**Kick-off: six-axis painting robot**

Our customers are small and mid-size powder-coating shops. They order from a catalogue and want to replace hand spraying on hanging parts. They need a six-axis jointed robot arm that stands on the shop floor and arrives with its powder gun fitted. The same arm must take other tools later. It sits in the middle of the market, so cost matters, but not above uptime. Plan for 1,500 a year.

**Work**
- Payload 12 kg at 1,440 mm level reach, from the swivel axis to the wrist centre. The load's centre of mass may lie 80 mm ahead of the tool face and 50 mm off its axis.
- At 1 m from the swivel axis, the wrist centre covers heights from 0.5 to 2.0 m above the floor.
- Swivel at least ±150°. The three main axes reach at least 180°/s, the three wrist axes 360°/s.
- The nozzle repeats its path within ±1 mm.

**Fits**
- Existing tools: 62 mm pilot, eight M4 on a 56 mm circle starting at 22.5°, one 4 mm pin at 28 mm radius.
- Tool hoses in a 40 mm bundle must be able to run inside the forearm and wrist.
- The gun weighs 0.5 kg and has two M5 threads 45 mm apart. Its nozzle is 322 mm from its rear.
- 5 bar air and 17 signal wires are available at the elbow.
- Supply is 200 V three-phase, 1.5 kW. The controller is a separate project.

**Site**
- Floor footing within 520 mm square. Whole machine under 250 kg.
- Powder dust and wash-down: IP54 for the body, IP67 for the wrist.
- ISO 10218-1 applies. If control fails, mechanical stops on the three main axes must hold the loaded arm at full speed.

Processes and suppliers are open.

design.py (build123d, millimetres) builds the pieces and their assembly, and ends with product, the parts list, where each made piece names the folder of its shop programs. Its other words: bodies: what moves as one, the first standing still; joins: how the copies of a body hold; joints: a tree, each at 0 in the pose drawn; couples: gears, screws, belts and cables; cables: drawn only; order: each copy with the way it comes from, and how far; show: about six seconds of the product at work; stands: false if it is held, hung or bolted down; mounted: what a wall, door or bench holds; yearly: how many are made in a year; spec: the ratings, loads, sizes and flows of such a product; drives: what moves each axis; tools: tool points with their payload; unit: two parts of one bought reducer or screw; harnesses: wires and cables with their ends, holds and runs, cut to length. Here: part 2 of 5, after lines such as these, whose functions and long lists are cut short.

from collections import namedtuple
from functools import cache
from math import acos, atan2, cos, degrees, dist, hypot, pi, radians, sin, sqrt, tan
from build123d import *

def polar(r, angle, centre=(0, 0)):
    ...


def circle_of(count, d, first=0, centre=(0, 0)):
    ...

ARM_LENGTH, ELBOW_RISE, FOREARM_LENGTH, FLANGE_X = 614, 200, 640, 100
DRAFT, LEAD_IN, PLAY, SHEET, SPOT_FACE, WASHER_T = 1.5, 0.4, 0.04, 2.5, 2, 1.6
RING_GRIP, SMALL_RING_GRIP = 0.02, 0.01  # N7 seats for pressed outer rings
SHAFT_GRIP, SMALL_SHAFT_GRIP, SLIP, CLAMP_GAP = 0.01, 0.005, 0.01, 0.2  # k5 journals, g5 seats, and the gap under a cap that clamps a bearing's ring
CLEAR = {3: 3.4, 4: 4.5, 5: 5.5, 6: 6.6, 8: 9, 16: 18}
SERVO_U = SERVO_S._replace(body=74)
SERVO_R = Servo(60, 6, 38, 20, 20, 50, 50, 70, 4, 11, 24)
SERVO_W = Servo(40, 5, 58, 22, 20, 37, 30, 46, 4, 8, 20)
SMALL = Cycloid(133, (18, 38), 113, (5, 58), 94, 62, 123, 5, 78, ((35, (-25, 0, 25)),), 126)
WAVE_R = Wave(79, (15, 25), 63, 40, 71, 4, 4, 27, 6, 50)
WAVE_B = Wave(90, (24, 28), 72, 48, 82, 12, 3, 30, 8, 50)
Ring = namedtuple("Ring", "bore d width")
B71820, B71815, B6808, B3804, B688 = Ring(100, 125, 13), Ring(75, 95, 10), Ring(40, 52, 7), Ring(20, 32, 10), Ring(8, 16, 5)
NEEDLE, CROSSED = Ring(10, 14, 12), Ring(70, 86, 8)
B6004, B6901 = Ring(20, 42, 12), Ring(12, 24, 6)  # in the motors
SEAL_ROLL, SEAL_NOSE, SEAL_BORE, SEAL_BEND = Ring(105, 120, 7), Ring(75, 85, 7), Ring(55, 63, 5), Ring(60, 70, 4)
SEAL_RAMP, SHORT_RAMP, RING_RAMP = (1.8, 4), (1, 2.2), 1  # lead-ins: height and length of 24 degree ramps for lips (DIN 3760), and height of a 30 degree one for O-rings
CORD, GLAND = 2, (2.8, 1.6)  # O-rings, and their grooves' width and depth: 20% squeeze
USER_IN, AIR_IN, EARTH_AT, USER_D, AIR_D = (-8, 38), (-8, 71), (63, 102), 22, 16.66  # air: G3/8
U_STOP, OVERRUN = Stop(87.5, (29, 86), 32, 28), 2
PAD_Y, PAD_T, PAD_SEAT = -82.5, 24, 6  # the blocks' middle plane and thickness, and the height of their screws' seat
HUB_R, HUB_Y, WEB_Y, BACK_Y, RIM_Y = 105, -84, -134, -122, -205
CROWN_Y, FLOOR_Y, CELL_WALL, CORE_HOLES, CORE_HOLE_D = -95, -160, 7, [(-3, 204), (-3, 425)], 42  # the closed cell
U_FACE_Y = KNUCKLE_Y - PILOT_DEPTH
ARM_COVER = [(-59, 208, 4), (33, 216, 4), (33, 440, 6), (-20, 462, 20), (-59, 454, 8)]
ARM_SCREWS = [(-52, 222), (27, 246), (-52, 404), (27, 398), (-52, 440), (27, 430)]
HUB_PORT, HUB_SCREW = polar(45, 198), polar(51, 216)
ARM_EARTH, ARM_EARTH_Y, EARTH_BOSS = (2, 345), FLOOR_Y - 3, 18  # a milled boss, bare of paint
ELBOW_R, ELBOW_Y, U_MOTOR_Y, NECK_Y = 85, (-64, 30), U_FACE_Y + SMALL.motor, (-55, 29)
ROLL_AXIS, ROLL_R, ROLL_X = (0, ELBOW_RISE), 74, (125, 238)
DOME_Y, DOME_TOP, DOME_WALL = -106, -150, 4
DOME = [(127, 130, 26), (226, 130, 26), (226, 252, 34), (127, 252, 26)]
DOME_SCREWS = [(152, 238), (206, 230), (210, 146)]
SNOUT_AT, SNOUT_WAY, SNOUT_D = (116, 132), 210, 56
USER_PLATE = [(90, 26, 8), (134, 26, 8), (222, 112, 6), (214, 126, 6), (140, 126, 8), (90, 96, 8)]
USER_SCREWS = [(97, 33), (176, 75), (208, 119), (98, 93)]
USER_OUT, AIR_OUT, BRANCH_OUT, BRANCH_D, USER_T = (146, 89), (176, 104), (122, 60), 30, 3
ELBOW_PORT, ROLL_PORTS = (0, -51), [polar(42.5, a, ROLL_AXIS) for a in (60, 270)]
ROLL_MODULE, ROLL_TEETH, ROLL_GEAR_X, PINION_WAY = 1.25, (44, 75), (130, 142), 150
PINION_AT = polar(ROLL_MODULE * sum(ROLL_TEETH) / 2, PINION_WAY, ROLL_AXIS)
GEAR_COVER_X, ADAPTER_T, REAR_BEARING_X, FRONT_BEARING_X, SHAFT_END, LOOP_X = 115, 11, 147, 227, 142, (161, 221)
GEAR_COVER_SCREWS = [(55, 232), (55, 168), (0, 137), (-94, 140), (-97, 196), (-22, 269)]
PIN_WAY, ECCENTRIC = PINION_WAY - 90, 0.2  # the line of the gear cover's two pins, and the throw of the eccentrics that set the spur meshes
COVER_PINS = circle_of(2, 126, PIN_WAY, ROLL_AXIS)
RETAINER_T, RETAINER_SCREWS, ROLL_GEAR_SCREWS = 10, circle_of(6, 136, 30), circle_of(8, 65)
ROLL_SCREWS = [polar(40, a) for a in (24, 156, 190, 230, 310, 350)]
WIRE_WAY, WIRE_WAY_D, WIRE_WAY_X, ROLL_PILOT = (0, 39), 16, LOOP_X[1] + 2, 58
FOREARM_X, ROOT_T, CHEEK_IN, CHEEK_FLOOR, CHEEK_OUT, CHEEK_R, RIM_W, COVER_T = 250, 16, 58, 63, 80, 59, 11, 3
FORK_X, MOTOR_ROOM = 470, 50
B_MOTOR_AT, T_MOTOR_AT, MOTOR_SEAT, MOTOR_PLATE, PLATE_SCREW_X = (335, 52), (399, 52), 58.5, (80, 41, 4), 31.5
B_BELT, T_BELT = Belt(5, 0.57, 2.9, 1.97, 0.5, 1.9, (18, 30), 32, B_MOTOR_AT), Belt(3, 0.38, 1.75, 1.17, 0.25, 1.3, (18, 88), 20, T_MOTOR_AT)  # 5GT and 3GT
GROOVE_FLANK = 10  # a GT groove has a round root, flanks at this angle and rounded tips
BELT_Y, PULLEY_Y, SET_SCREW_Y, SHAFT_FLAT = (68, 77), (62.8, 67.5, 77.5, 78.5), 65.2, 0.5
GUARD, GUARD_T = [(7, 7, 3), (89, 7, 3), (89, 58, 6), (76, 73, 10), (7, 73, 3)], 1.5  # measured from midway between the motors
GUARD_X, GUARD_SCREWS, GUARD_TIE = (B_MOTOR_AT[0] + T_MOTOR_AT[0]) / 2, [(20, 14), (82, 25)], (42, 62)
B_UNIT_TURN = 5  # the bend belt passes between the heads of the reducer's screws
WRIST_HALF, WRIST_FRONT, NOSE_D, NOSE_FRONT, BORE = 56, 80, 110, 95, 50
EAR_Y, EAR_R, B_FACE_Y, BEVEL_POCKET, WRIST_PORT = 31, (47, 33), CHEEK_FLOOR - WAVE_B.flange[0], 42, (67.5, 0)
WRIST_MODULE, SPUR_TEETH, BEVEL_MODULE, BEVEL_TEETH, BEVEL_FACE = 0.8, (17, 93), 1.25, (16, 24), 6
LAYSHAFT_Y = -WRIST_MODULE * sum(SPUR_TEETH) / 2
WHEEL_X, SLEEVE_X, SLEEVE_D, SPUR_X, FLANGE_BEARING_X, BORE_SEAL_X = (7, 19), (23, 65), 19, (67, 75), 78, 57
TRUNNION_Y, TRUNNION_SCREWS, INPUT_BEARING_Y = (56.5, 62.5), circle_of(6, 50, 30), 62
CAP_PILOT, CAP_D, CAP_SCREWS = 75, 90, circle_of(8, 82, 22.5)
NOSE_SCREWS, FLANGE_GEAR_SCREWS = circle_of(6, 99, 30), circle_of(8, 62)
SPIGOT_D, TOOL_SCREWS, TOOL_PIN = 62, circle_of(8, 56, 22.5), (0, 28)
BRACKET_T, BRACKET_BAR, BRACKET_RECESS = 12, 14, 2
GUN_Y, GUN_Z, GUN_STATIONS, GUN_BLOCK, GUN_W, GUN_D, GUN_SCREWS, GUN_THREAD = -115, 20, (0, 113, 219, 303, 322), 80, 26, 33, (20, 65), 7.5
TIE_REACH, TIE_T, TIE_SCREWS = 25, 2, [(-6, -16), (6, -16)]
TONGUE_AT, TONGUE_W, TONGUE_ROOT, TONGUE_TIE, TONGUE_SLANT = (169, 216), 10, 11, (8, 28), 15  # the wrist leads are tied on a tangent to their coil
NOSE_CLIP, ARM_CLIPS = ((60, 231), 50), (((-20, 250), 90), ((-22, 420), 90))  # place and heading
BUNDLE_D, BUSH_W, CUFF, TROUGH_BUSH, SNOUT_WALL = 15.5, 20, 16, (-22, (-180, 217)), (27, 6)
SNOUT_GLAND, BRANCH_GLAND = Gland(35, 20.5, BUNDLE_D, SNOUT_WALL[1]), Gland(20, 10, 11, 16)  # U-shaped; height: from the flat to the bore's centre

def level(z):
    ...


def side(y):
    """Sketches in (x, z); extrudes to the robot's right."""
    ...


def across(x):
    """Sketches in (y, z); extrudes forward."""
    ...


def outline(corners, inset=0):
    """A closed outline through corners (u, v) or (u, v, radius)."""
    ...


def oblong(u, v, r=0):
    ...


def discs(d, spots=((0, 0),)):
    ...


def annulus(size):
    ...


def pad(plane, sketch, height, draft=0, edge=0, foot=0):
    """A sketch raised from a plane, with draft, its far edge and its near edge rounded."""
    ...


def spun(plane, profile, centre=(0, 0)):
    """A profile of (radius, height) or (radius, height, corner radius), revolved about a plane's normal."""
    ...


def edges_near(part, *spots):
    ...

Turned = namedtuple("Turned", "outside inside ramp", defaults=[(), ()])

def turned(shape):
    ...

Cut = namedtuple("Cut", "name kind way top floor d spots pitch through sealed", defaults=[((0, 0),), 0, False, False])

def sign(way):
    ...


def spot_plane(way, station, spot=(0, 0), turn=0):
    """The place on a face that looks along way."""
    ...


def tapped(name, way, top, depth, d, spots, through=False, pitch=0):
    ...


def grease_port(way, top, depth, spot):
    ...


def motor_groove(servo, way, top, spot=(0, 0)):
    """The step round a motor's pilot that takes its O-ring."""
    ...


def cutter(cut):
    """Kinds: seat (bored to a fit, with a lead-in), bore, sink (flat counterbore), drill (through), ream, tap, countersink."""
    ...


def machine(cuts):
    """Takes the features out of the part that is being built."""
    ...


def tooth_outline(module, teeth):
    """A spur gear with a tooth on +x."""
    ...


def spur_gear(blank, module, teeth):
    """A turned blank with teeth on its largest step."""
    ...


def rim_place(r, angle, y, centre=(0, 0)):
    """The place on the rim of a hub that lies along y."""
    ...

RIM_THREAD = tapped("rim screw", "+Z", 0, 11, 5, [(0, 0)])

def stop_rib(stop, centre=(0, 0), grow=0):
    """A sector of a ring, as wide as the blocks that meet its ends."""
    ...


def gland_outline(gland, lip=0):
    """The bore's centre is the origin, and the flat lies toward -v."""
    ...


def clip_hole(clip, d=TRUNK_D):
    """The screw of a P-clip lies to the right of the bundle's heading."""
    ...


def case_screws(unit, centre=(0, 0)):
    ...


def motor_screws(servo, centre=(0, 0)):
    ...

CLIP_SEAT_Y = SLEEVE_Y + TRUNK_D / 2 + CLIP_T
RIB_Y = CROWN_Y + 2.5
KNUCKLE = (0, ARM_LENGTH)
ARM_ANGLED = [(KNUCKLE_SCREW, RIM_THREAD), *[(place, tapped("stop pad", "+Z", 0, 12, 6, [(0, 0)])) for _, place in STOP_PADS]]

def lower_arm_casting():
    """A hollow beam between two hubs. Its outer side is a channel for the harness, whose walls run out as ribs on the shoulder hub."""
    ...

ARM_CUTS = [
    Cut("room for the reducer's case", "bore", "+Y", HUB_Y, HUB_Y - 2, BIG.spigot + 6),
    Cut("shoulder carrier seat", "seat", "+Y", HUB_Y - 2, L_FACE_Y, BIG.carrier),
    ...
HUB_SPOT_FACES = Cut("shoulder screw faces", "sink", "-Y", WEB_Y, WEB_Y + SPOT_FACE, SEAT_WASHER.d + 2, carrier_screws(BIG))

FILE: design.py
ARM_JIG = [
    tapped("grease ports", "-Y", WEB_Y, 12, 10, [HUB_PORT, KNUCKLE], pitch=1),
    tapped("hub screw", "-Y", WEB_Y, 12, 6, [HUB_SCREW]),
    tapped("earth", "-Y", ARM_EARTH_Y, FLOOR_Y + CELL_WALL - ARM_EARTH_Y, 5, [ARM_EARTH], True),
    tapped("harness clips", "-Y", CLIP_SEAT_Y, FLOOR_Y + CELL_WALL - CLIP_SEAT_Y, 5, [clip_hole(clip) for clip in ARM_CLIPS], True),
]


def make_lower_arm():
    with BuildPart() as arm:
        add(lower_arm_casting())
        machine([*ARM_CUTS, HUB_SPOT_FACES, *ARM_JIG])
        add([place * cutter(cut) for place, cut in ARM_ANGLED], mode=Mode.SUBTRACT)
    return arm.part


def harness_cover_blank():
    with BuildSketch() as blank:
        add(outline(ARM_COVER))
        add(discs(CLEAR[5], ARM_SCREWS), mode=Mode.SUBTRACT)
    return blank.sketch


def make_harness_cover():
    with BuildPart() as cover:
        extrude(harness_cover_blank(), SHEET)
    return cover.part


# ================================================================ Elbow housing
def snout_plane(start, height=0):
    u, v = polar(1, SNOUT_WAY + 180)
    return Plane((SNOUT_AT[0], DOME_Y - height, SNOUT_AT[1]), x_dir=(-v, 0, u), z_dir=(u, 0, v)).offset(start)


SNOUT_NOTCH = snout_plane(SNOUT_WALL[0], SNOUT_GLAND.height)


def snout(d, start, length):
    """The U-shaped tunnel by which the harness enters the cable dome."""
    plane = snout_plane(start)
    crown = SNOUT_D / 2 - 5 + d / 2
    with BuildPart() as tunnel:
        extrude(plane * outline([(-d / 2 - 1, 0), (d / 2 + 1, 0), (d / 2 - 1, crown, d / 2 - 2), (1 - d / 2, crown, d / 2 - 2)]), length)
        end = tunnel.faces().sort_by(Axis(plane.origin, plane.z_dir))[-1]
        fillet(end.edges().sort_by(Axis.Y)[:-1], d / 2 - 8)
    return tunnel.part


def barrel_outline():
    with BuildSketch() as sketch:
        add(discs(2 * ROLL_R, [ROLL_AXIS]))
        add(outline([(DOME_Y, 128, 3), (-10, 128), (-10, 278, 12), (DOME_Y, 278, 20)]))
    return sketch.sketch


@cache
def elbow_casting():
    right, left = ELBOW_Y
    rear, front = ROLL_X
    with BuildPart() as elbow:
        extrude(across(rear) * barrel_outline(), front - rear)
        add(pad(side(-5), outline([(150, 290), (156, 270, 10), (229, 262, 36), (229, 120), (260, 120), (260, 290)]), 120), mode=Mode.SUBTRACT)
        add(pad(across(rear), discs(2 * ROLL_R, [ROLL_AXIS]), front - rear))
        add(spun(side(0), [(0, -right), (ELBOW_R - 0.4, -right, 6), (ELBOW_R + 0.9, 0), (ELBOW_R + 0.3, -left, 16), (0, -left)]))
        neck = outline([(54, -62), (front - 3, 108, 14), (front - 3, 180), (rear + 3, 180), (rear + 3, 118, 8), (10, 78)])
        for y, r in zip(NECK_Y, (12, 6)):
            add(pad(side(0), neck, -y, 1, edge=r))
        add(pad(side(DOME_Y + 8), outline([(*polar(SNOUT_D / 2 + 1, SNOUT_WAY + 90, SNOUT_AT), 3), (172, 132), (rear + 1, 132), (rear + 1, 124), (*polar(9, SNOUT_WAY + 90, SNOUT_AT), 0)]), 8))  # shelf under the snout
        add(pad(side(-38), outline([polar(78, 228), (*polar(101, 250), 4), (*polar(98, 262), 4), polar(78, 266)]), 25, edge=2, foot=2))  # zero-mark lug
        add(pad(side(0), stop_rib(U_STOP, grow=-PAD_Y * tan(radians(1))), -RIB_Y, 1, edge=1))
        add(pad(side(U_MOTOR_Y + 2), discs(130), -60, foot=3), mode=Mode.SUBTRACT)  # well for the motor
        # rooms for the wrist leads' loop and for the branches to the left side
        add(pad(across(LOOP_X[0]), discs(2 * ROLL_R - 14, [ROLL_AXIS]), LOOP_X[1] - LOOP_X[0], edge=3, foot=3), mode=Mode.SUBTRACT)
        add(pad(side(-20), outline([(168, 136, 6), (198, 136, 6), (217, 162, 8), (217, 214, 8), (194, 226, 6), (190, 244, 6), (165, 244, 6), (165, 150, 6)]), 100), mode=Mode.SUBTRACT)
        add(pad(side(NECK_Y[1]), outline([(103, 40, 8), (131, 40, 8), (204, 115, 3), (142, 118, 10), (103, 86, 8)]), NECK_Y[1] - NECK_Y[0] - 8, edge=2.5), mode=Mode.SUBTRACT)
        add(pad(side(NECK_Y[1] - 14), outline([(150, 66, 8), (216, 116, 8), (216, 165, 8), (166, 165, 8), (160, 116, 8), (130, 100, 8)]), NECK_Y[1] - NECK_Y[0] - 23, edge=5, foot=5), mode=Mode.SUBTRACT)
    return elbow.part


U_CASE_Y, U_WALL = U_FACE_Y + SMALL.flange[1], 12
PIN_D, PIN_DEPTH, ECCENTRIC_D, ECCENTRIC_TOP = 8, 10, 10, GEAR_COVER_X + 3
DRUM_SCREW = rim_place(ELBOW_R, 208, -45)
ELBOW_CUTS = [
    Cut("case flange", "bore", "-Y", ELBOW_Y[0], U_CASE_Y, SMALL.d + 2),
    Cut("case seat", "seat", "-Y", U_CASE_Y, U_MOTOR_Y - U_WALL, SMALL.spigot, sealed=True),
    tapped("case screws", "-Y", U_CASE_Y, 12, SMALL.screw, case_screws(SMALL)),
    tapped("cable dome", "-Y", DOME_Y, 10, 4, DOME_SCREWS),
    tapped("lead tongue", "-Y", DOME_Y, 9, 4, [(TONGUE_AT[0] + v, TONGUE_AT[1] + u) for u, v in TIE_SCREWS]),
    Cut("motor face", "bore", "+Y", U_MOTOR_Y + 2, U_MOTOR_Y, 120),
    motor_groove(SERVO_U, "+Y", U_MOTOR_Y),
    Cut("motor pilot", "seat", "+Y", U_MOTOR_Y - GLAND[1], U_MOTOR_Y - U_WALL, SERVO_U.pilot, through=True),
    tapped("motor screws", "+Y", U_MOTOR_Y, U_WALL, SERVO_U.screw, motor_screws(SERVO_U), True),
    grease_port("+Y", U_MOTOR_Y, U_WALL, ELBOW_PORT),
    tapped("user plate", "+Y", NECK_Y[1], 9, 4, USER_SCREWS),
    Cut("roll gear room", "bore", "-X", ROLL_X[0], REAR_BEARING_X - 2, 102, [ROLL_AXIS]),
    Cut("pinion room", "bore", "-X", ROLL_X[0], REAR_BEARING_X - 2, 64, [PINION_AT]),
    Cut("rear bearing", "seat", "-X", REAR_BEARING_X - 2, REAR_BEARING_X + B71815.width, B71815.d - RING_GRIP, [ROLL_AXIS]),
    Cut("rear shoulder", "bore", "-X", REAR_BEARING_X + B71815.width, LOOP_X[0], B71815.d - 6, [ROLL_AXIS], through=True),
    tapped("gear cover", "-X", ROLL_X[0], 12, 5, GEAR_COVER_SCREWS),
    Cut("gear cover pins", "ream", "-X", ROLL_X[0], ROLL_X[0] + PIN_DEPTH + 1, PIN_D, COVER_PINS),
    Cut("front bearing", "seat", "+X", ROLL_X[1], FRONT_BEARING_X, B71820.d - RING_GRIP, [ROLL_AXIS]),
    Cut("front shoulder", "bore", "+X", FRONT_BEARING_X, LOOP_X[1], B71820.d - 7, [ROLL_AXIS], through=True),
    tapped("retainer", "+X", ROLL_X[1], 9, 4, [(y, z + ELBOW_RISE) for y, z in RETAINER_SCREWS]),
]


def make_elbow_housing():
    with BuildPart() as elbow:
        add(elbow_casting())
        machine(ELBOW_CUTS)
        add(DRUM_SCREW * cutter(RIM_THREAD), mode=Mode.SUBTRACT)
    return elbow.part


DOME_SEAT = DOME_Y - 27
DOME_CUTS = [Cut("screws", "drill", "+Y", DOME_Y, DOME_TOP, CLEAR[4], DOME_SCREWS), Cut("counterbores", "sink", "-Y", DOME_TOP, DOME_SEAT, 8, DOME_SCREWS)]


def dome_hull():
    with BuildPart() as hull:
        add(pad(side(DOME_Y), outline(DOME), DOME_Y - DOME_TOP, 4, edge=20))
        add(snout(SNOUT_D, 0, 80))
    return hull.part


@cache
def dome_casting():
    with BuildPart() as room:
        add(pad(side(DOME_Y), outline(DOME, DOME_WALL), DOME_Y - DOME_TOP - DOME_WALL, 4, edge=20 - DOME_WALL))
        add(snout(SNOUT_D - 2 * DOME_WALL, -1, 77))
        add(pad(side(DOME_Y), discs(17, DOME_SCREWS), 50), mode=Mode.SUBTRACT)
        add(pad(SNOUT_NOTCH, discs(1.2 * SNOUT_D) - gland_outline(SNOUT_GLAND), SNOUT_GLAND.grip), mode=Mode.SUBTRACT)  # wall for the grommet
    with BuildPart() as dome:
        add(dome_hull())
        add(room.part, mode=Mode.SUBTRACT)
    return dome.part


def make_cable_dome():
    with BuildPart() as dome:
        add(dome_casting())
        machine(DOME_CUTS)
    return dome.part


def user_plate_blank():
    with BuildSketch() as blank:
        add(outline(USER_PLATE))
        for d, spots in ((CLEAR[4], USER_SCREWS), (USER_D + 0.4, [USER_OUT]), (round(AIR_D), [AIR_OUT]), (BRANCH_D, [BRANCH_OUT])):
            add(discs(d, spots), mode=Mode.SUBTRACT)
    return blank.sketch


def make_user_plate():
    with BuildPart() as plate:
        extrude(user_plate_blank(), USER_T)
    return plate.part


# ================================================================ Roll drive
def wave_screws(unit, centre=(0, 0), first=0):
    return circle_of(unit.count, unit.circle, first, centre)


def output_screws(unit):
    return circle_of(unit.output_count, unit.output_circle)


GEAR_COVER_CUTS = [
    Cut("reducer seat", "seat", "-Z", GEAR_COVER_X, ROLL_X[0], WAVE_R.spigot, [PINION_AT], through=True),
    Cut("screws", "drill", "-Z", GEAR_COVER_X, ROLL_X[0], CLEAR[5], GEAR_COVER_SCREWS),
    Cut("screwdriver way", "drill", "-Z", GEAR_COVER_X, ECCENTRIC_TOP, CLEAR[6], COVER_PINS[1:]),
    Cut("pivot pin", "ream", "+Z", ROLL_X[0], GEAR_COVER_X, PIN_D, COVER_PINS[:1], through=True),
    tapped("reducer screws", "-Z", GEAR_COVER_X, ROLL_X[0] - GEAR_COVER_X, WAVE_R.screw, wave_screws(WAVE_R, PINION_AT), True),
    Cut("seal seat", "seat", "+Z", ROLL_X[0], ROLL_X[0] - SEAL_BORE.width, SEAL_BORE.d, [ROLL_AXIS]),
    Cut("line way", "bore", "+Z", ROLL_X[0] - SEAL_BORE.width, GEAR_COVER_X, SEAL_BORE.bore + 2, [ROLL_AXIS], through=True),
    *[grease_port("-Z", GEAR_COVER_X, ROLL_X[0] - GEAR_COVER_X, spot) for spot in ROLL_PORTS],
]


def gear_cover_casting():
    return pad(level(ROLL_X[0]), barrel_outline(), GEAR_COVER_X - ROLL_X[0], DRAFT)


def make_gear_cover():
    with BuildPart() as cover:
        add(gear_cover_casting())
        machine(GEAR_COVER_CUTS)
        with BuildSketch(level(ECCENTRIC_TOP)):  # a blind slot shuts the eccentric's head in
            with Locations(COVER_PINS[1]):
                SlotCenterToCenter(ECCENTRIC_SLOT, ECCENTRIC_D, rotation=PIN_WAY)
        extrude(amount=ROLL_X[0] - ECCENTRIC_TOP, mode=Mode.SUBTRACT)
    return cover.part


ECCENTRIC_PIN = Turned([(ECCENTRIC_D - SLIP, ECCENTRIC_TOP + CLAMP_GAP, ROLL_X[0]), (PIN_D - SLIP, ROLL_X[0], ROLL_X[0] + PIN_DEPTH)])
ECCENTRIC_SLOT, DRIVER_SLOT = 2, (1.5, 2)


def make_eccentric_pin():
    """Turned with a screwdriver, it swings the gear cover about the pivot pin and so sets the roll mesh; the cover's screws then clamp the setting."""
    (head, top, foot), (shank, _, tip) = ECCENTRIC_PIN.outside
    with BuildPart() as pin:
        extrude(level(top) * discs(head, [(ECCENTRIC, 0)]), foot - top)
        extrude(level(foot) * discs(shank), tip - foot)
        chamfer(pin.edges().group_by(Axis.Z)[-1], LEAD_IN)
        with Locations((0, 0, top)):
            Box(2 * head, DRIVER_SLOT[0], 2 * DRIVER_SLOT[1], mode=Mode.SUBTRACT)
    return pin.part


ADAPTER = Turned([(WAVE_R.d + 1, 0, ADAPTER_T), (WAVE_R.spigot - 7 - PLAY, ADAPTER_T, ADAPTER_T + 2)], [(SERVO_R.pilot, 0, ADAPTER_T + 2)])
ADAPTER_CUTS = [Cut("reducer screws", "drill", "-Z", 0, ADAPTER_T, CLEAR[4], wave_screws(WAVE_R)), tapped("motor screws", "-Z", 0, ADAPTER_T, 4, motor_screws(SERVO_R), True)]


def make_motor_adapter():
    with BuildPart() as adapter:
        add(turned(ADAPTER))
        machine(ADAPTER_CUTS)
    return adapter.part


ROLL_JOURNALS, ROLL_SHOULDER = (B71815.bore + SHAFT_GRIP, B71820.bore + SHAFT_GRIP), FRONT_BEARING_X + B71820.width
ROLL_SHAFT = Turned([(ROLL_JOURNALS[0], SHAFT_END, LOOP_X[0]), (ROLL_PILOT, LOOP_X[0], WIRE_WAY_X), (ROLL_JOURNALS[1], WIRE_WAY_X, ROLL_SHOULDER), (SEAL_ROLL.bore, ROLL_SHOULDER, FOREARM_X),
                     (ROLL_PILOT - PLAY, FOREARM_X, FOREARM_X + 3)], [(BORE, SHAFT_END, FOREARM_X + 3)], (FOREARM_X, *SEAL_RAMP))
ROLL_SHAFT_CUTS = [
    Cut("wire way", "drill", "+Z", FOREARM_X, WIRE_WAY_X, WIRE_WAY_D, [WIRE_WAY]),
    tapped("forearm screws", "+Z", FOREARM_X, 13, 6, ROLL_SCREWS),
    tapped("gear screws", "-Z", SHAFT_END, 10, 4, ROLL_GEAR_SCREWS),
]


def make_roll_shaft():
    with BuildPart() as shaft:
        add(turned(ROLL_SHAFT))
        machine(ROLL_SHAFT_CUTS)
    return shaft.part


def tip_d(module, teeth):
    return module * (teeth + 2)


GEAR_SINK, PRELOAD_X = 4.5, REAR_BEARING_X - 2
ROLL_GEAR = Turned([(SEAL_BORE.bore, GEAR_COVER_X + 1, ROLL_GEAR_X[0]), (tip_d(ROLL_MODULE, ROLL_TEETH[1]), *ROLL_GEAR_X), (B71815.bore + 6, ROLL_GEAR_X[1], PRELOAD_X)],
                   [(BORE, GEAR_COVER_X + 1, SHAFT_END), (ROLL_JOURNALS[0] + SLIP, SHAFT_END, PRELOAD_X)], (GEAR_COVER_X + 1, *SEAL_RAMP))
PRELOAD_RING = Ring(B71815.bore + 0.3, B71815.bore + 6, REAR_BEARING_X - PRELOAD_X)  # ground 0.03 thicker than its measured gap: the gear's screws preload the two bearings, back to back, through it
ROLL_GEAR_CUTS = [Cut("screws", "drill", "-Z", ROLL_GEAR_X[0], SHAFT_END, CLEAR[4], ROLL_GEAR_SCREWS), Cut("counterbores", "sink", "-Z", ROLL_GEAR_X[0], ROLL_GEAR_X[0] + GEAR_SINK, 8, ROLL_GEAR_SCREWS)]


def make_roll_gear():
    with BuildPart() as gear:
        add(spur_gear(ROLL_GEAR, ROLL_MODULE, ROLL_TEETH[1]))
        machine(ROLL_GEAR_CUTS)
    return gear.part


def make_preload_ring():
    with BuildPart() as ring:
        extrude(annulus(PRELOAD_RING), PRELOAD_RING.width)
    return ring.part


PINION_X = (ROLL_GEAR_X[0] - 2, ROLL_GEAR_X[1] + 1)
ROLL_PINION = Turned([(tip_d(ROLL_MODULE, ROLL_TEETH[0]), *PINION_X)], [(WAVE_R.output, PINION_X[0], ROLL_GEAR_X[0]), (14, ROLL_GEAR_X[0], PINION_X[1])])
PINION_SEAT = ROLL_GEAR_X[0] + 7
ROLL_PINION_CUTS = [Cut("screws", "drill", "+Z", PINION_X[1], ROLL_GEAR_X[0], CLEAR[5], output_screws(WAVE_R)), Cut("counterbores", "sink", "+Z", PINION_X[1], PINION_SEAT, 10, output_screws(WAVE_R))]


def make_roll_pinion():
    with BuildPart() as pinion:
        add(spur_gear(ROLL_PINION, ROLL_MODULE, ROLL_TEETH[0]))
        machine(ROLL_PINION_CUTS)
    return pinion.part


RETAINER_X = (ROLL_X[1], ROLL_X[1] + RETAINER_T)
ROLL_SEAL_X = RETAINER_X[1] - SEAL_ROLL.width
RETAINER = Turned([(2 * ROLL_R, *RETAINER_X)], [(B71820.d, RETAINER_X[0], ROLL_SEAL_X), (SEAL_ROLL.d, ROLL_SEAL_X, RETAINER_X[1])])  # the front bearing centres it
RETAINER_CUTS = [Cut("screws", "drill", "+Z", RETAINER_X[1], RETAINER_X[0], CLEAR[4], RETAINER_SCREWS), Cut("counterbores", "sink", "+Z", RETAINER_X[1], RETAINER_X[1] - 5, 8, RETAINER_SCREWS)]


def make_roll_retainer():
    with BuildPart() as retainer:
        add(turned(RETAINER))
        machine(RETAINER_CUTS)
    return retainer.part


# ================================================================ Forearm
BEND_AXIS = (FOREARM_LENGTH, 0)


@cache
def cheek_outline(inset=0, gusset=False):
    """The forearm from the side: humped over the tool lines' way, and round about the bend axis."""
    x, r = FOREARM_LENGTH, CHEEK_R
    root = [(272, -72, 16), (FOREARM_X, -72, 4)] if gusset else [(322, -36, 40), (FOREARM_X, -36, 14)]
    with BuildSketch() as sketch:
        add(outline([(FOREARM_X, 52, 14), (280, 86, 30), (436, 88, 400), (x, 56), (x, -55), (450, -12, 300), (362, -16, 100), *root]))
        add(discs(2 * r, [BEND_AXIS]))
        fillet([v for v in sketch.vertices() if x - r < v.X < x], 60)
        if inset:
            offset(amount=-inset)
    return sketch.sketch


COVER_SCREWS = [(round(p.X, 1), round(p.Y, 1)) for p in cheek_outline(7).wire().positions([(k + 0.5) / 12 for k in range(12)])]


def plate_screws(motor):
    return circle_of(2, 2 * PLATE_SCREW_X, 0, motor)


@cache
def forearm_casting():
    with BuildPart() as forearm:
        add(pad(side(0), cheek_outline(-CHEEK_OUT * tan(radians(1)), gusset=True), CHEEK_OUT, 1, edge=2))
        mirror(about=side(0))
        split(bisect_by=across(FOREARM_X))
        add(pad(level(-100), outline([(FORK_X, -CHEEK_IN, 54), (800, -CHEEK_IN), (800, CHEEK_IN), (FORK_X, CHEEK_IN, 54)]), 200), mode=Mode.SUBTRACT)
        add(pad(across(FOREARM_X + ROOT_T), outline([(-54, -100), (54, -100), (51, 26, 20), (-51, 26, 20)]), 300, foot=3), mode=Mode.SUBTRACT)  # open way for the tool lines
        for way in (1, -1):  # belt rooms
            add(pad(side(way * CHEEK_OUT), cheek_outline(RIM_W), way * (CHEEK_OUT - CHEEK_FLOOR), DRAFT, edge=2), mode=Mode.SUBTRACT)
        room = [(FOREARM_X + 12, 30.5, 4), (462, 30.5, 6), (462, 74, 6), (420, 80, 60), (288, 80, 16), (FOREARM_X + 12, 52, 10)]
        add(pad(side(MOTOR_ROOM), outline(room), 2 * MOTOR_ROOM, edge=3, foot=3), mode=Mode.SUBTRACT)  # motor room
        for way, (x, z), hand in ((1, B_MOTOR_AT, (-60, 24)), (-1, T_MOTOR_AT, (-24, 56))):  # a motor goes in from one side and is plugged through the wide window in the other
            add(pad(side(0), oblong((x - 24, x + 24), (z - 21, z + 21), 3), -way * (CHEEK_FLOOR + 1)), mode=Mode.SUBTRACT)
            add(pad(side(0), outline([(x + u, z + v, 3 if v < 0 or abs(u) < 30 else 22) for u, v in zip((*hand, *hand[::-1]), (-21, -21, 21, 21))]), way * (CHEEK_FLOOR + 1)), mode=Mode.SUBTRACT)
    return forearm.part


ROOT_SEAT = FOREARM_X + ROOT_T

FOREARM_CUTS = [
    Cut("reducer face", "bore", "+Y", CHEEK_FLOOR + 2, CHEEK_FLOOR, WAVE_B.d + 2, [BEND_AXIS]),
    Cut("reducer seat", "seat", "+Y", CHEEK_FLOOR, CHEEK_IN, WAVE_B.spigot, [BEND_AXIS], through=True),
    tapped("reducer screws", "+Y", CHEEK_FLOOR, CHEEK_FLOOR - CHEEK_IN, WAVE_B.screw, wave_screws(WAVE_B, BEND_AXIS, B_UNIT_TURN), True),
    tapped("motor plate", "+Y", MOTOR_SEAT, MOTOR_SEAT - MOTOR_ROOM, 4, plate_screws(B_MOTOR_AT), True),
    tapped("cover", "+Y", CHEEK_OUT, 8, 3, COVER_SCREWS),
    Cut("cap face", "bore", "-Y", -CHEEK_FLOOR - 2, -CHEEK_FLOOR, CAP_D + 2, [BEND_AXIS]),
    Cut("cap seat", "seat", "-Y", -CHEEK_FLOOR, -CHEEK_IN, CAP_PILOT, [BEND_AXIS], through=True),
    tapped("cap screws", "-Y", -CHEEK_FLOOR, CHEEK_FLOOR - CHEEK_IN, 3, [(FOREARM_LENGTH + x, z) for x, z in CAP_SCREWS], True),
    tapped("motor plate", "-Y", -MOTOR_SEAT, MOTOR_SEAT - MOTOR_ROOM, 4, plate_screws(T_MOTOR_AT), True),
    tapped("cover", "-Y", -CHEEK_OUT, 8, 3, COVER_SCREWS),
    *[tapped("lead guard", way, sign(way) * CHEEK_FLOOR, 7.5, 4, [(GUARD_X + sign(way) * u, z) for u, z in GUARD_SCREWS]) for way in ("+Y", "-Y")],
    Cut("roll shaft pilot", "seat", "-X", FOREARM_X, FOREARM_X + 4, ROLL_PILOT),
    Cut("line way", "bore", "-X", FOREARM_X + 4, ROOT_SEAT + 3, BORE, through=True),
    Cut("wire way", "drill", "-X", FOREARM_X, FOREARM_X + 17, WIRE_WAY_D, [WIRE_WAY]),
    Cut("roll screws", "drill", "-X", FOREARM_X, ROOT_SEAT, CLEAR[6], ROLL_SCREWS),
]


PLATE_SEATS, PLATE_SEAT = (("+Y", B_MOTOR_AT), ("-Y", T_MOTOR_AT)), (MOTOR_PLATE[0] + 4, MOTOR_PLATE[1] + 4, 8)  # milled square to the bend axis: length, width and corner radius


def make_forearm():
    with BuildPart() as forearm:
        add(forearm_casting())
        for way, spot in PLATE_SEATS:
            with BuildSketch(spot_plane(way, sign(way) * MOTOR_SEAT, spot)):
                RectangleRounded(*PLATE_SEAT)
            extrude(amount=CHEEK_OUT - MOTOR_SEAT, mode=Mode.SUBTRACT)
        machine(FOREARM_CUTS)
    return forearm.part


def lead_guard_blank():
    with BuildSketch() as blank:
        add(outline(GUARD))
        add(discs(CLEAR[4], GUARD_SCREWS), mode=Mode.SUBTRACT)
        with Locations(*circle_of(2, 9, 90, GUARD_TIE)):
            SlotOverall(6, 2.5, mode=Mode.SUBTRACT)
    return blank.sketch


def make_lead_guard():  # it shuts a window of the motor room off from the belt; a cable tie through its two slots holds the leads
    with BuildPart() as guard:
        extrude(lead_guard_blank(), GUARD_T)
    return guard.part


SUNK_D, SUNK_BELOW = 6.9, 0.09  # countersink for ISO 10642 M3, and how far the head lies under the face


def sunk_holes(top, floor, spots):
    return [Cut("screws", "drill", "+Z", top, floor, CLEAR[3], spots), Cut("screws", "countersink", "+Z", top, floor, SUNK_D, spots)]


RIGHT_COVER_CUTS = sunk_holes(COVER_T, 0, COVER_SCREWS)
LEFT_COVER_CUTS = [cut._replace(way="-Z", top=0, floor=COVER_T) for cut in RIGHT_COVER_CUTS]


def forearm_cover_blank():
    return cheek_outline(2)


def make_right_forearm_cover():
    with BuildPart() as cover:
        extrude(forearm_cover_blank(), COVER_T)
        machine(RIGHT_COVER_CUTS)
    return cover.part


def make_left_forearm_cover():
    with BuildPart() as cover:
        add(make_right_forearm_cover())
        mirror(about=level(COVER_T / 2), mode=Mode.REPLACE)
    return cover.part


# ================================================================ Belt drives
MOTOR_PLATE_CUTS = [tapped("motor screws", "+Z", MOTOR_PLATE[2], MOTOR_PLATE[2], SERVO_W.screw, motor_screws(SERVO_W), True)]


def motor_plate_blank():
    with BuildSketch() as blank:
        RectangleRounded(*MOTOR_PLATE[:2], 8)
        Circle(SERVO_W.pilot / 2 + 0.1, mode=Mode.SUBTRACT)
        with Locations(*plate_screws((0, 0))):
            SlotOverall(CLEAR[4] + 3, CLEAR[4], mode=Mode.SUBTRACT)  # for tensioning the belt
    return blank.sketch


def make_motor_plate():
    with BuildPart() as plate:
        extrude(motor_plate_blank(), MOTOR_PLATE[2])
        machine(MOTOR_PLATE_CUTS)
    return plate.part


def pulley_d(belt, teeth):
    return round(teeth * belt.pitch / pi - 2 * belt.line, 2)


def groove_centres(belt, teeth):
    """Of the root of a groove on +x, and of the rounded tip on its +y side."""
    rim = pulley_d(belt, teeth) / 2
    root, up = Vector(rim - belt.depth + belt.groove / 2, 0), Vector(*polar(1, GROOVE_FLANK))
    foot = root + Vector(*polar(belt.groove / 2 + belt.tip, GROOVE_FLANK + 90))
    return root, foot + up * (sqrt((rim - belt.tip) ** 2 - foot.cross(up).Z ** 2) - foot.dot(up))


def belt_grooves(belt, teeth):
    (root, tip), inward = groove_centres(belt, teeth), Vector(*polar(1, GROOVE_FLANK - 90))
    outward = tip.normalized()
    half = [root - inward * (belt.groove / 2), *[tip + way.normalized() * belt.tip for way in (inward, inward + outward, outward)], tip + outward]
    other = [Vector(p.X, -p.Y) for p in half]
    with BuildSketch() as groove:
        with BuildLine():
            ThreePointArc(other[0], root - Vector(belt.groove / 2, 0), half[0])
            for points in (half, other):
                Line(*points[:2])
                ThreePointArc(*points[1:4])
            Polyline(half[3], half[4], other[4], other[3])
        make_face()
    with BuildSketch() as grooves:
        with PolarLocations(0, teeth):
            add(groove.sketch)
    return grooves.sketch


def toothed_pulley(shape, belt, teeth):
    """A turned blank whose rim is milled all round, lands and grooves in one."""
    d, start, end = next(step for step in shape.outside if step[0] == pulley_d(belt, teeth))
    with BuildPart() as pulley:
        add(turned(shape))
        extrude(level(start) * annulus(Ring(d - 2, d, 0)), end - start)
        extrude(level(start) * belt_grooves(belt, teeth), end - start, mode=Mode.SUBTRACT)
    return pulley.part


GUIDE_BORE, GUIDE_T, STAKE_D, PULLEY_BORE = 12, PULLEY_Y[3] - PULLEY_Y[2], 13, SERVO_W.shaft + PLAY / 2


def set_screw_cuts(outside, d, station):
    """One screw bears on the shaft's flat, the other a quarter turn on."""
    return [tapped("set screw", way, outside / 2, outside / 2 - 3, d, [(0, station)], True) for way in ("+X", "+Y")]


def motor_pulley_shape(belt, stock=0):
    top = PULLEY_Y[3] + stock
    return Turned([(belt.hub, *PULLEY_Y[:2]), (pulley_d(belt, belt.teeth[0]), *PULLEY_Y[1:3]), (GUIDE_BORE - PLAY, PULLEY_Y[2], top)], [(PULLEY_BORE, PULLEY_Y[0], top)])


def motor_pulley_cuts(belt):
    return set_screw_cuts(belt.hub, 3, SET_SCREW_Y)


def motor_pulley_blank(belt, stock=0):
    with BuildPart() as pulley:
        add(toothed_pulley(motor_pulley_shape(belt, stock), belt, belt.teeth[0]))
        machine(motor_pulley_cuts(belt))
    return pulley.part


def make_motor_pulley(belt):
    inner, outer, top = GUIDE_BORE / 2 - 0.5, (STAKE_D - PLAY) / 2, PULLEY_Y[3]
    with BuildPart() as pulley:
        add(motor_pulley_blank(belt))
        add(spun(level(top), [(inner, 0), (outer, 0), (inner, inner - outer)]))  # the rim, staked over the belt guide
    return pulley.part


BELT_GUIDE_CUTS = [Cut("bore", "ream", "+Z", GUIDE_T, 0, GUIDE_BORE, through=True), Cut("stake", "countersink", "+Z", GUIDE_T, 0, STAKE_D)]


def make_belt_guide(belt):
    with BuildPart() as guide:
        extrude(discs(belt.hub), GUIDE_T)
        machine(BELT_GUIDE_CUTS)
    return guide.part


BEND_PULLEY = Turned([(pulley_d(B_BELT, B_BELT.teeth[1]), PULLEY_Y[1], PULLEY_Y[3])], [(PULLEY_BORE, PULLEY_Y[1], PULLEY_Y[3])])
BEND_PULLEY_CUTS = set_screw_cuts(BEND_PULLEY.outside[0][0], 4, sum(BELT_Y) / 2)


def make_bend_pulley():
    with BuildPart() as pulley:
        add(toothed_pulley(BEND_PULLEY, B_BELT, B_BELT.teeth[1]))
        machine(BEND_PULLEY_CUTS)
    return pulley.part


WEB_FACE, INPUT_END, PULLEY_SCREWS = 74, 75, circle_of(4, 13)
FLANGE_PULLEY = Turned([(pulley_d(T_BELT, T_BELT.teeth[1]), *PULLEY_Y[1:3]), (78, *PULLEY_Y[2:])])
FLANGE_PULLEY_CUTS = [Cut("recess", "bore", "-Z", PULLEY_Y[1], WEB_FACE, 72), Cut("shaft pilot", "seat", "-Z", WEB_FACE, INPUT_END, B3804.bore + PLAY / 2)]
FLANGE_PULLEY_JIG = sunk_holes(PULLEY_Y[3], INPUT_END, PULLEY_SCREWS)


def make_flange_pulley():
    with BuildPart() as pulley:
        add(toothed_pulley(FLANGE_PULLEY, T_BELT, T_BELT.teeth[1]))
        machine(FLANGE_PULLEY_CUTS + FLANGE_PULLEY_JIG)
    return pulley.part


# ================================================================ Wrist
@cache
def wrist_casting():
    with BuildPart() as wrist:
        add(spun(across(0), [(0, WRIST_FRONT), (NOSE_D / 2, WRIST_FRONT), (NOSE_D / 2, WRIST_FRONT - 27, 6), (0, WRIST_FRONT - 30)]))
        for y, way, r in zip((EAR_Y, -BORE / 2 - 0.5), (1, -1), EAR_R):
            ear = outline([(-r, -r, r - 1), (30, -r, 20), (WRIST_FRONT - 1, -19, 4), (WRIST_FRONT - 1, 19, 4), (30, r, 20), (-r, r, r - 1)])
            add(pad(side(y), ear, y - way * WRIST_HALF, 1, edge=2, foot=2))
        for y in (EAR_Y, -BORE / 2):
            fillet(edges_near(wrist, (WRIST_FRONT - 28, y, 15 * (y > 0))), 3)
    return wrist.part


SLEEVE_AXIS, EAR_BACK, PINION_ROOM = [(LAYSHAFT_Y, ECCENTRIC)], 3 - EAR_R[1], (16.5, SPUR_X[1] + 1)
# Each of the wrist's three grease rooms has an inlet and an outlet. The bend reducer's lead to two holes in its output flange
PLUG_D, PASSAGE_D, SPUR_PORT_WAY, BEVEL_PORT, B_PORT = 6, 3, 240, (8, -38), (8, 36)
B_GREASE_HOLES = [(B_PORT[0], z) for z in (19, -19)]
WRIST_PORTS = [  # place, and length of the passage
    *[(spot_plane(way, sign(way) * EAR_R[0], B_PORT), EAR_R[0] - B_GREASE_HOLES[0][1] - 0.5) for way in ("+Z", "-Z")],
    *[(spot_plane(way, sign(way) * EAR_R[1], BEVEL_PORT), EAR_R[1] - BEVEL_POCKET / 2 + 4) for way in ("+Z", "-Z")],
    (Rot(SPUR_PORT_WAY, 0, 0) * spot_plane("+Y", NOSE_D / 2, WRIST_PORT), (NOSE_D - CROSSED.d) / 2 + 5),
]
WRIST_ANGLED = [(place, cut) for place, length in WRIST_PORTS for cut in (tapped("grease port", "+Z", 0, 8, PLUG_D, [(0, 0)]), Cut("passage", "drill", "+Z", 0, -length, PASSAGE_D))]
ROCKER_X, ROCKER_FLAT, ROCKER_W, ROCKER_TOP = 43, 7, 6, 19  # the flat on the layshaft's sleeve, and the two set screws that rock and lock it
ROCKER_SCREWS = circle_of(2, 8, 90, (ROCKER_X, LAYSHAFT_Y))
WRIST_CUTS = [
    Cut("bearing pilot", "seat", "+X", WRIST_FRONT, FLANGE_BEARING_X, CROSSED.d),
    Cut("gear room", "bore", "+X", FLANGE_BEARING_X, BORE_SEAL_X + SEAL_BORE.width, CROSSED.d - 6),
    Cut("seal seat", "seat", "+X", BORE_SEAL_X + SEAL_BORE.width, BORE_SEAL_X, SEAL_BORE.d),
    Cut("line way", "bore", "+X", BORE_SEAL_X, BORE_SEAL_X - 9, SEAL_BORE.bore + 2),
    tapped("nose cap", "+X", WRIST_FRONT, 11, 4, NOSE_SCREWS),
    Cut("cap face", "bore", "-X", EAR_BACK - 3, EAR_BACK, SLEEVE_D + 2, SLEEVE_AXIS),
    Cut("layshaft sleeve", "seat", "-X", EAR_BACK, SLEEVE_X[1], SLEEVE_D, SLEEVE_AXIS),
    Cut("pinion room", "sink", "-X", SLEEVE_X[1], PINION_ROOM[1], PINION_ROOM[0], SLEEVE_AXIS),
    Cut("set screw wells", "sink", "+Z", EAR_R[1], ROCKER_TOP, 5, ROCKER_SCREWS),
    tapped("set screws", "+Z", ROCKER_TOP, ROCKER_TOP - ROCKER_FLAT, 4, ROCKER_SCREWS, True),
    Cut("reducer room", "bore", "+Y", WRIST_HALF, B_FACE_Y + 2, WAVE_B.spigot + 3),
    Cut("reducer output", "seat", "+Y", B_FACE_Y + 2, B_FACE_Y, WAVE_B.output),
    Cut("output screws", "drill", "+Y", B_FACE_Y, EAR_Y, CLEAR[5], output_screws(WAVE_B)),
    Cut("grease holes", "sink", "+Y", B_FACE_Y, B_PORT[1] - 2, PASSAGE_D + 1, B_GREASE_HOLES),
    grease_port("+Y", WRIST_HALF, 17, WRIST_PORT),
    Cut("bevel room", "seat", "-Y", -WRIST_HALF, -BORE / 2 - 0.5, BEVEL_POCKET, through=True),
    tapped("trunnion", "-Y", -WRIST_HALF, 8, 3, TRUNNION_SCREWS),
    Cut("output screw faces", "sink", "-Y", EAR_Y, EAR_Y + SPOT_FACE, 9.5, output_screws(WAVE_B)),
]


def make_wrist_body():
    with BuildPart() as wrist:
        add(wrist_casting())
        machine(WRIST_CUTS)
        add([place * cutter(cut) for place, cut in WRIST_ANGLED], mode=Mode.SUBTRACT)
    return wrist.part


INPUT_BEARING_END, TRUNNION_SEAT, CHEEK_BEARING_Y = INPUT_BEARING_Y + B3804.width, TRUNNION_Y[1] - 3, TRUNNION_Y[1] + 1
TRUNNION = Turned([(BEVEL_POCKET - SLIP, WRIST_HALF - 3, TRUNNION_Y[0]), (SEAL_BEND.bore, *TRUNNION_Y), (B6808.bore - SLIP, TRUNNION_Y[1], WEB_FACE - 0.6)],
                  [(BEVEL_POCKET - 3, WRIST_HALF - 3, INPUT_BEARING_Y - 3), (B3804.d - SMALL_RING_GRIP, INPUT_BEARING_Y - 3, INPUT_BEARING_END), (B3804.d - 3, INPUT_BEARING_END, WEB_FACE - 0.6)], (TRUNNION_Y[1], *SHORT_RAMP))
TRUNNION_CUTS = [Cut("screws", "drill", "+Z", TRUNNION_Y[1], TRUNNION_Y[0], CLEAR[3], TRUNNION_SCREWS), Cut("counterbores", "sink", "+Z", TRUNNION_Y[1], TRUNNION_SEAT, 6, TRUNNION_SCREWS)]


def make_trunnion():  # screwed to the wrist, it carries the bevel pinion's shaft, and floats endwise in the right cheek's bearing
    with BuildPart() as trunnion:
        add(turned(TRUNNION))
        machine(TRUNNION_CUTS)
    return trunnion.part


SHIM = Ring(BEVEL_POCKET + 0.4, SEAL_BEND.bore, TRUNNION_Y[0] - WRIST_HALF)


def pinion_shim_blank():
    with BuildSketch() as blank:
        add(annulus(SHIM))
        add(discs(CLEAR[3], TRUNNION_SCREWS), mode=Mode.SUBTRACT)
    return blank.sketch


def make_pinion_shim():  # its thickness is picked to set the bevel pinion's depth
    with BuildPart() as shim:
        extrude(pinion_shim_blank(), SHIM.width)
    return shim.part


CAP_FACE, CAP_END = CHEEK_FLOOR + 3.5, CHEEK_BEARING_Y + B6808.width + 2
CHEEK_CAP = Turned([(CAP_PILOT - PLAY / 2, CHEEK_IN, CHEEK_FLOOR), (CAP_D, CHEEK_FLOOR, CAP_FACE), (B6808.d + 14, CAP_FACE, CAP_END)],
                   [(SEAL_BEND.d, CHEEK_IN, CHEEK_IN + SEAL_BEND.width), (SEAL_BEND.bore + 2, CHEEK_IN + SEAL_BEND.width, CHEEK_BEARING_Y), (B6808.d - RING_GRIP, CHEEK_BEARING_Y, CAP_END - 2), (B6808.d - 4, CAP_END - 2, CAP_END)])
CHEEK_CAP_CUTS = sunk_holes(CAP_FACE, CHEEK_FLOOR, CAP_SCREWS)


def make_cheek_cap():
    with BuildPart() as cap:
        add(turned(CHEEK_CAP))
        machine(CHEEK_CAP_CUTS)
    return cap.part


PINION_BORE, PINION_Y = 6, (54, INPUT_BEARING_Y - 1)
INPUT_SHAFT = Turned([(PINION_BORE + SHAFT_GRIP, *PINION_Y), (B3804.bore + 3, PINION_Y[1], INPUT_BEARING_Y), (B3804.bore + SMALL_SHAFT_GRIP, INPUT_BEARING_Y, INPUT_END)])
INPUT_SHAFT_CUTS = [tapped("pulley screws", "+Z", INPUT_END, 7.5, 3, PULLEY_SCREWS)]


def make_input_shaft():
    with BuildPart() as shaft:
        add(turned(INPUT_SHAFT))
        add(pad(level(PINION_Y[1]), oblong((PINION_BORE / 2 - SHAFT_FLAT, 4), (-4, 4)), -10), mode=Mode.SUBTRACT)
        machine(INPUT_SHAFT_CUTS)
    return shaft.part


LAYSHAFT_BEARINGS, NEEDLE_X = (SLEEVE_X[0], SLEEVE_X[0] + B688.width), SLEEVE_X[1] - NEEDLE.width
LAYSHAFT_SHOULDER, LAYSHAFT_TEETH_X, NUT_D, NUT_X = LAYSHAFT_BEARINGS[1] + B688.width, (SPUR_X[0] - 1, SPUR_X[1] + 0.5), 6, (-1.5, WHEEL_X[0] + 1)
KEY, KEY_X, KEY_FLOOR = (10, 3), 14, 2.2  # DIN 6885 A 3x3x10, tight in a P9 keyway
LAYSHAFT_SHAPE = Turned([(NUT_D, *NUT_X), (B688.bore - SLIP, NUT_X[1], LAYSHAFT_SHOULDER), (NEEDLE.bore - SLIP, LAYSHAFT_SHOULDER, LAYSHAFT_TEETH_X[0]), (tip_d(WRIST_MODULE, SPUR_TEETH[0]), *LAYSHAFT_TEETH_X)])


def make_key():
    """Drawn in the layshaft's frame."""
    with BuildPart() as key:
        with BuildSketch(across(KEY_FLOOR)):
            with Locations((0, KEY_X)):
                SlotOverall(*KEY, rotation=90)
        extrude(amount=KEY[1])
    return key.part


def make_layshaft():  # its nut clamps the keyed bevel wheel, the spacer and both inner rings against the needle bearing's track
    with BuildPart() as shaft:
        add(spur_gear(LAYSHAFT_SHAPE, WRIST_MODULE, SPUR_TEETH[0]))
        add(make_key(), mode=Mode.SUBTRACT)
    return shaft.part


LAYSHAFT_SLEEVE = Turned([(SLEEVE_D + 2.5 * ECCENTRIC, *SLEEVE_X)],
                         [(B688.d - SMALL_RING_GRIP, SLEEVE_X[0], LAYSHAFT_SHOULDER), (B688.d - 3, LAYSHAFT_SHOULDER, LAYSHAFT_SHOULDER + 1), (NEEDLE.bore + 1, LAYSHAFT_SHOULDER + 1, NEEDLE_X), (NEEDLE.d - SMALL_RING_GRIP, NEEDLE_X, SLEEVE_X[1])],
                         (SLEEVE_X[1], 0.8, 2.2))


def make_layshaft_sleeve():  # its outside is eccentric: rocked by two set screws, it sets the spur mesh
    with BuildPart() as sleeve:
        add(turned(LAYSHAFT_SLEEVE))
        extrude(discs(SLEEVE_D - SLIP, [(0, ECCENTRIC)]), SLEEVE_X[1], mode=Mode.INTERSECT)
        add(pad(level(ROCKER_X - ROCKER_W / 2), oblong((-SLEEVE_D, SLEEVE_D), (ROCKER_FLAT, SLEEVE_D)), ROCKER_W), mode=Mode.SUBTRACT)
    return sleeve.part


SPACER = Turned([(B688.bore + 2.6, WHEEL_X[1], SLEEVE_X[0])], [(B688.bore + 0.1, WHEEL_X[1], SLEEVE_X[0])])


def make_mesh_spacer():  # its length is picked to set the bevel mesh
    with BuildPart() as spacer:
        add(turned(SPACER))
    return spacer.part


GEAR_PILOT, GEAR_SHOULDER = BORE + 4, CROSSED.bore + 4
FLANGE_GEAR = Turned([(SEAL_BORE.bore, BORE_SEAL_X - 2, SPUR_X[0]), (tip_d(WRIST_MODULE, SPUR_TEETH[1]), *SPUR_X), (GEAR_SHOULDER, SPUR_X[1], FLANGE_BEARING_X),
                      (GEAR_PILOT - SLIP, FLANGE_BEARING_X, FLANGE_BEARING_X + 2)], [(BORE, BORE_SEAL_X - 2, FLANGE_BEARING_X + 2)], (BORE_SEAL_X - 2, *SEAL_RAMP))
FLANGE_GEAR_CUTS = [Cut("screws", "drill", "+Z", FLANGE_BEARING_X, SPUR_X[0], CLEAR[3], FLANGE_GEAR_SCREWS)]


def make_flange_gear():  # the tooth gaps run on through the shoulder that clamps the bearing's inner ring
    with BuildPart() as gear:
        add(turned(FLANGE_GEAR._replace(outside=[(d + 2 * ((a, b) == SPUR_X), a, b) for d, a, b in FLANGE_GEAR.outside])))
        extrude(Face(tooth_outline(WRIST_MODULE, SPUR_TEETH[1])), FLANGE_X, dir=(0, 0, 1), mode=Mode.INTERSECT)
        machine(FLANGE_GEAR_CUTS)
    return gear.part


BEARING_END, FLANGE_BACK = FLANGE_BEARING_X + CROSSED.width, FLANGE_BEARING_X + CLAMP_GAP
TOOL_FLANGE = Turned([(CROSSED.bore + SHAFT_GRIP, FLANGE_BACK, BEARING_END), (SEAL_NOSE.bore, BEARING_END, NOSE_FRONT + 0.5), (SPIGOT_D, NOSE_FRONT + 0.5, FLANGE_X)],
                     [(GEAR_PILOT, FLANGE_BACK, FLANGE_BEARING_X + 2.5), (BORE, FLANGE_BEARING_X + 2.5, FLANGE_X)], (NOSE_FRONT + 0.5, *SEAL_RAMP))
TOOL_FLANGE_CUTS = [
    tapped("tool screws", "+Z", FLANGE_X, 8, 4, TOOL_SCREWS),
    Cut("tool pin", "ream", "+Z", FLANGE_X, FLANGE_X - 6, 4, [TOOL_PIN]),
    tapped("gear screws", "-Z", FLANGE_BACK, 6.5, 3, FLANGE_GEAR_SCREWS),
]


def make_tool_flange():
    with BuildPart() as flange:
        add(turned(TOOL_FLANGE))
        machine(TOOL_FLANGE_CUTS)
    return flange.part


NOSE_SEAL_X, NOSE_SEAT, NOSE_BACK = NOSE_FRONT - SEAL_NOSE.width, WRIST_FRONT + 8, WRIST_FRONT + CLAMP_GAP
NOSE_GLAND = WRIST_FRONT + GLAND[1]  # the O-ring lies round the bearing, inside the screws
NOSE_CAP = Turned([(NOSE_D, NOSE_BACK, NOSE_FRONT)], [(CROSSED.d + 2 * GLAND[0], NOSE_BACK, NOSE_GLAND), (CROSSED.d, NOSE_GLAND, BEARING_END), (CROSSED.d - 5, BEARING_END, NOSE_SEAL_X), (SEAL_NOSE.d, NOSE_SEAL_X, NOSE_FRONT)])
NOSE_CAP_CUTS = [Cut("screws", "drill", "+Z", NOSE_FRONT, WRIST_FRONT, CLEAR[4], NOSE_SCREWS), Cut("counterbores", "sink", "+Z", NOSE_FRONT, NOSE_SEAT, 8, NOSE_SCREWS)]


def make_nose_cap():
    with BuildPart() as cap:
        add(turned(NOSE_CAP))
        machine(NOSE_CAP_CUTS)
    return cap.part


# ================================================================ Gun bracket
GUN_HOLES = [(GUN_Y - s, GUN_Z) for s in GUN_SCREWS]
BRACKET_CUTS = [
    Cut("flange spigot", "seat", "-Z", 0, BRACKET_RECESS, SPIGOT_D + PLAY),
    Cut("tool screws", "drill", "-Z", BRACKET_RECESS, BRACKET_T, CLEAR[4], TOOL_SCREWS),
    Cut("tool pin", "ream", "-Z", BRACKET_RECESS, BRACKET_T, 4, [TOOL_PIN], through=True),
    Cut("gun screws", "drill", "-Z", 0, BRACKET_T, CLEAR[5], GUN_HOLES),
    Cut("counterbores", "sink", "-Z", 0, SPOT_FACE, 11, GUN_HOLES),
]


def gun_bracket_blank():
    """A ring on the flange, a slim bar that passes the forearm at full bend, and a pad for the gun."""
    half, low, high, tip = BRACKET_BAR / 2, GUN_Z - GUN_W / 2, GUN_Z + GUN_W / 2, GUN_Y - GUN_BLOCK
    with BuildSketch() as blank:
        Circle(SPIGOT_D / 2 + 5)
        add(outline([(0, 3 * half), (-52, half, 20), (-90, half, 12), (GUN_Y, GUN_Z, 4), (GUN_Y, high, 3), (tip, high, 3), (tip, low, 3), (GUN_Y - 16, low, 12), (-96, -half, 20), (-52, -half, 20), (0, -3 * half)]))
        Circle(BORE / 2 - 3, mode=Mode.SUBTRACT)
    return blank.sketch


def make_gun_bracket():
    with BuildPart() as bracket:
        extrude(gun_bracket_blank(), BRACKET_T)
        machine(BRACKET_CUTS)
    return bracket.part


# ================================================================ Bought units
# Servo motors: flange face at z = 0, shaft toward +z, sockets toward +x. Brake and encoder begin at their own z = 0.
def servo_section(servo, relieved=True):
    with BuildSketch() as section:
        Rectangle(servo.frame, servo.frame)
        Circle(servo.circle / 2 + servo.screw, mode=Mode.INTERSECT)
        if relieved:
            with PolarLocations(servo.circle / 2 + 10, 4, 45):
                SlotCenterToCenter(20, 1.6 * servo.screw + 2, mode=Mode.SUBTRACT)
    return section.sketch


def motor_bearing(servo):
    return B6004 if servo.frame > 60 else B6901 if servo.frame > 40 else B688


def motor_bearing_seats(servo):
    return -2 - motor_bearing(servo).width, 2 - servo.body


def power_mouth(servo):
    return (servo.frame / 2 + 2, 5, -servo.body - servo.brake - 8) if servo is SERVO_W else (servo.frame / 2 + 12, 0, -servo.body - servo.brake / 2)


def encoder_mouth(servo):
    x, _, z = power_mouth(servo)
    return (x, -6, z) if servo is SERVO_W else (servo.frame / 2 + 34 * (servo.frame > 60), 0, -servo.body - servo.brake - servo.cap / 2)


def make_stator(servo):
    half = servo.frame / 2
    with BuildPart() as stator:
        extrude(servo_section(servo, False), -servo.flange)
        extrude(servo_section(servo), -servo.body)
        add(turned(Turned([(servo.pilot - PLAY, -1, 2.5 if half < 40 else 5)])))
        if servo is not SERVO_W:
            with PolarLocations(half, 4):
                with Locations((0, 0, -servo.body / 2 - 4)):
                    Box(2, servo.frame / 3, servo.body - 24, mode=Mode.SUBTRACT)
        size = motor_bearing(servo)
        add(pad(level(-size.width - 4), discs(half + 1), 2 * size.width + 8 - servo.body), mode=Mode.SUBTRACT)
        add([pad(level(z), discs(size.d), size.width) for z in motor_bearing_seats(servo)], mode=Mode.SUBTRACT)
        Cylinder((size.bore + size.d) / 4, 3 * servo.body, mode=Mode.SUBTRACT)
        extrude(discs(CLEAR[servo.screw], motor_screws(servo)), -servo.flange, mode=Mode.SUBTRACT)
    return stator.part


def make_brake(servo):
    half = servo.frame / 2
    with BuildPart() as brake:
        extrude(servo_section(servo), -servo.brake)
        if half > 40:
            chamfer(brake.edges().group_by(Axis.Z)[-1], 0.5)
            with PolarLocations(half, 3, 90, 270):
                with GridLocations(0, 7, 1, 7):
                    Box(3, 3, 3 * servo.brake, mode=Mode.SUBTRACT)
        if servo is not SERVO_W:
            add(pad(across(half - 1), discs(19, [(0, -servo.brake / 2)]), 13))  # M17 power socket
        add(pad(level(-4), discs(1.2 * half), 8 - servo.brake), mode=Mode.SUBTRACT)
        Cylinder(servo.shaft / 2 + PLAY, 3 * servo.brake, mode=Mode.SUBTRACT)
    return brake.part


def make_encoder(servo):
    r, h = servo.cap_d / 2, servo.cap
    with BuildPart() as encoder:
        add(spun(level(0), [(0, 0), (r, 0), (r, -0.45 * h, 1), (r - 3, -0.45 * h), (r - 3.5, -h, 3), (0, -h)]))
        if servo is SERVO_W:
            add(pad(across(r - 7), oblong((-11.5, 11.5), (-15, -1), 1), encoder_mouth(servo)[0] - r + 7))
        else:
            add(pad(across(r - 6), discs(16 if r > 30 else 11, [(0, -h / 2)]), encoder_mouth(servo)[0] - r + 6))
        if r > 30:
            add(pad(level(0), oblong((r - 10, r + 10), (-16, 16), 4), 4 - h, edge=2))
        add(pad(level(0), discs(2 * r - 14), 5 - h), mode=Mode.SUBTRACT)
    return encoder.part


def key_size(shaft):
    """Width of the DIN 6885 key, and how far it stands out."""
    return (6, 2.5) if shaft > 17 else (4, 1.5)


def make_rotor(servo):
    """Shaft, magnet drum, brake disc and code disc."""
    r, drum, rear = servo.shaft / 2, servo.frame / 4, -servo.body - servo.brake
    with BuildPart() as rotor:
        add(turned(Turned([(servo.shaft, rear - 8, servo.shaft_length)])))
        size = motor_bearing(servo)
        for d, inset in ((size.bore, 2), (size.bore + 2, size.width + 2), (2 * drum, size.width + 5)):
            add(pad(level(-inset), discs(d), 2 * inset - servo.body))
        add(pad(level(rear + servo.brake / 2 - 1.5), discs(2.2 * drum), 3))
        add(pad(level(rear - 7), discs(servo.cap_d - 18), 1.5))
        if servo is SERVO_W:
            add(pad(level(3), oblong((r - SHAFT_FLAT, r), (-r, r)), 20), mode=Mode.SUBTRACT)
        else:
            width, proud = key_size(servo.shaft)
            add(pad(across(0), oblong((-width / 2, width / 2), (12, servo.shaft_length - 2), width / 2 - 0.1), r + proud))
            machine([Cut("end thread", "drill", "+Z", servo.shaft_length, servo.shaft_length - 16, width)])
    return rotor.part


def keyed_bore(shaft):
    width, proud = key_size(shaft)
    with BuildSketch() as bore:
        Circle(shaft / 2 + PLAY / 4)
        add(oblong((0, shaft / 2 + proud + 0.3), (-width / 2, width / 2)))
    return bore.sketch


# Cycloidal reducers: output face at z = 0, motor toward +z. The carrier turns in the case on an angular-contact pair, behind a lip seal.
def output_bearing(unit):
    return Ring(unit.carrier - 10, unit.spigot - 8, 10)


def output_bearing_seats(unit):
    return unit.case[0] + 8, unit.case[1] - 22


def output_seal(unit):
    return Ring(unit.carrier - PLAY, output_bearing(unit).d, 6)


def make_reducer_case(unit):
    with BuildPart() as case:
        add(turned(Turned([(unit.spigot - PLAY, unit.case[0], unit.flange[0]), (unit.d, *unit.flange), (unit.spigot - PLAY, unit.flange[1], unit.case[1])])))
        size, (low, high) = output_bearing(unit), output_bearing_seats(unit)
        add([pad(level(start), discs(d), end - start) for d, start, end in ((size.d, 0, low + size.width), (size.d - 8, low, high), (size.d, high, unit.length))], mode=Mode.SUBTRACT)
        r, z = unit.spigot / 2, unit.case[1] - 8
        add(spun(level(z), [(r - 0.8 * CORD, -0.7 * CORD), (r, -0.7 * CORD), (r, 0.7 * CORD), (r - 0.8 * CORD, 0.7 * CORD)]), mode=Mode.SUBTRACT)
        extrude(discs(CLEAR[unit.screw], case_screws(unit)), unit.length, mode=Mode.SUBTRACT)
    return case.part


CARRIER_THREAD = 20
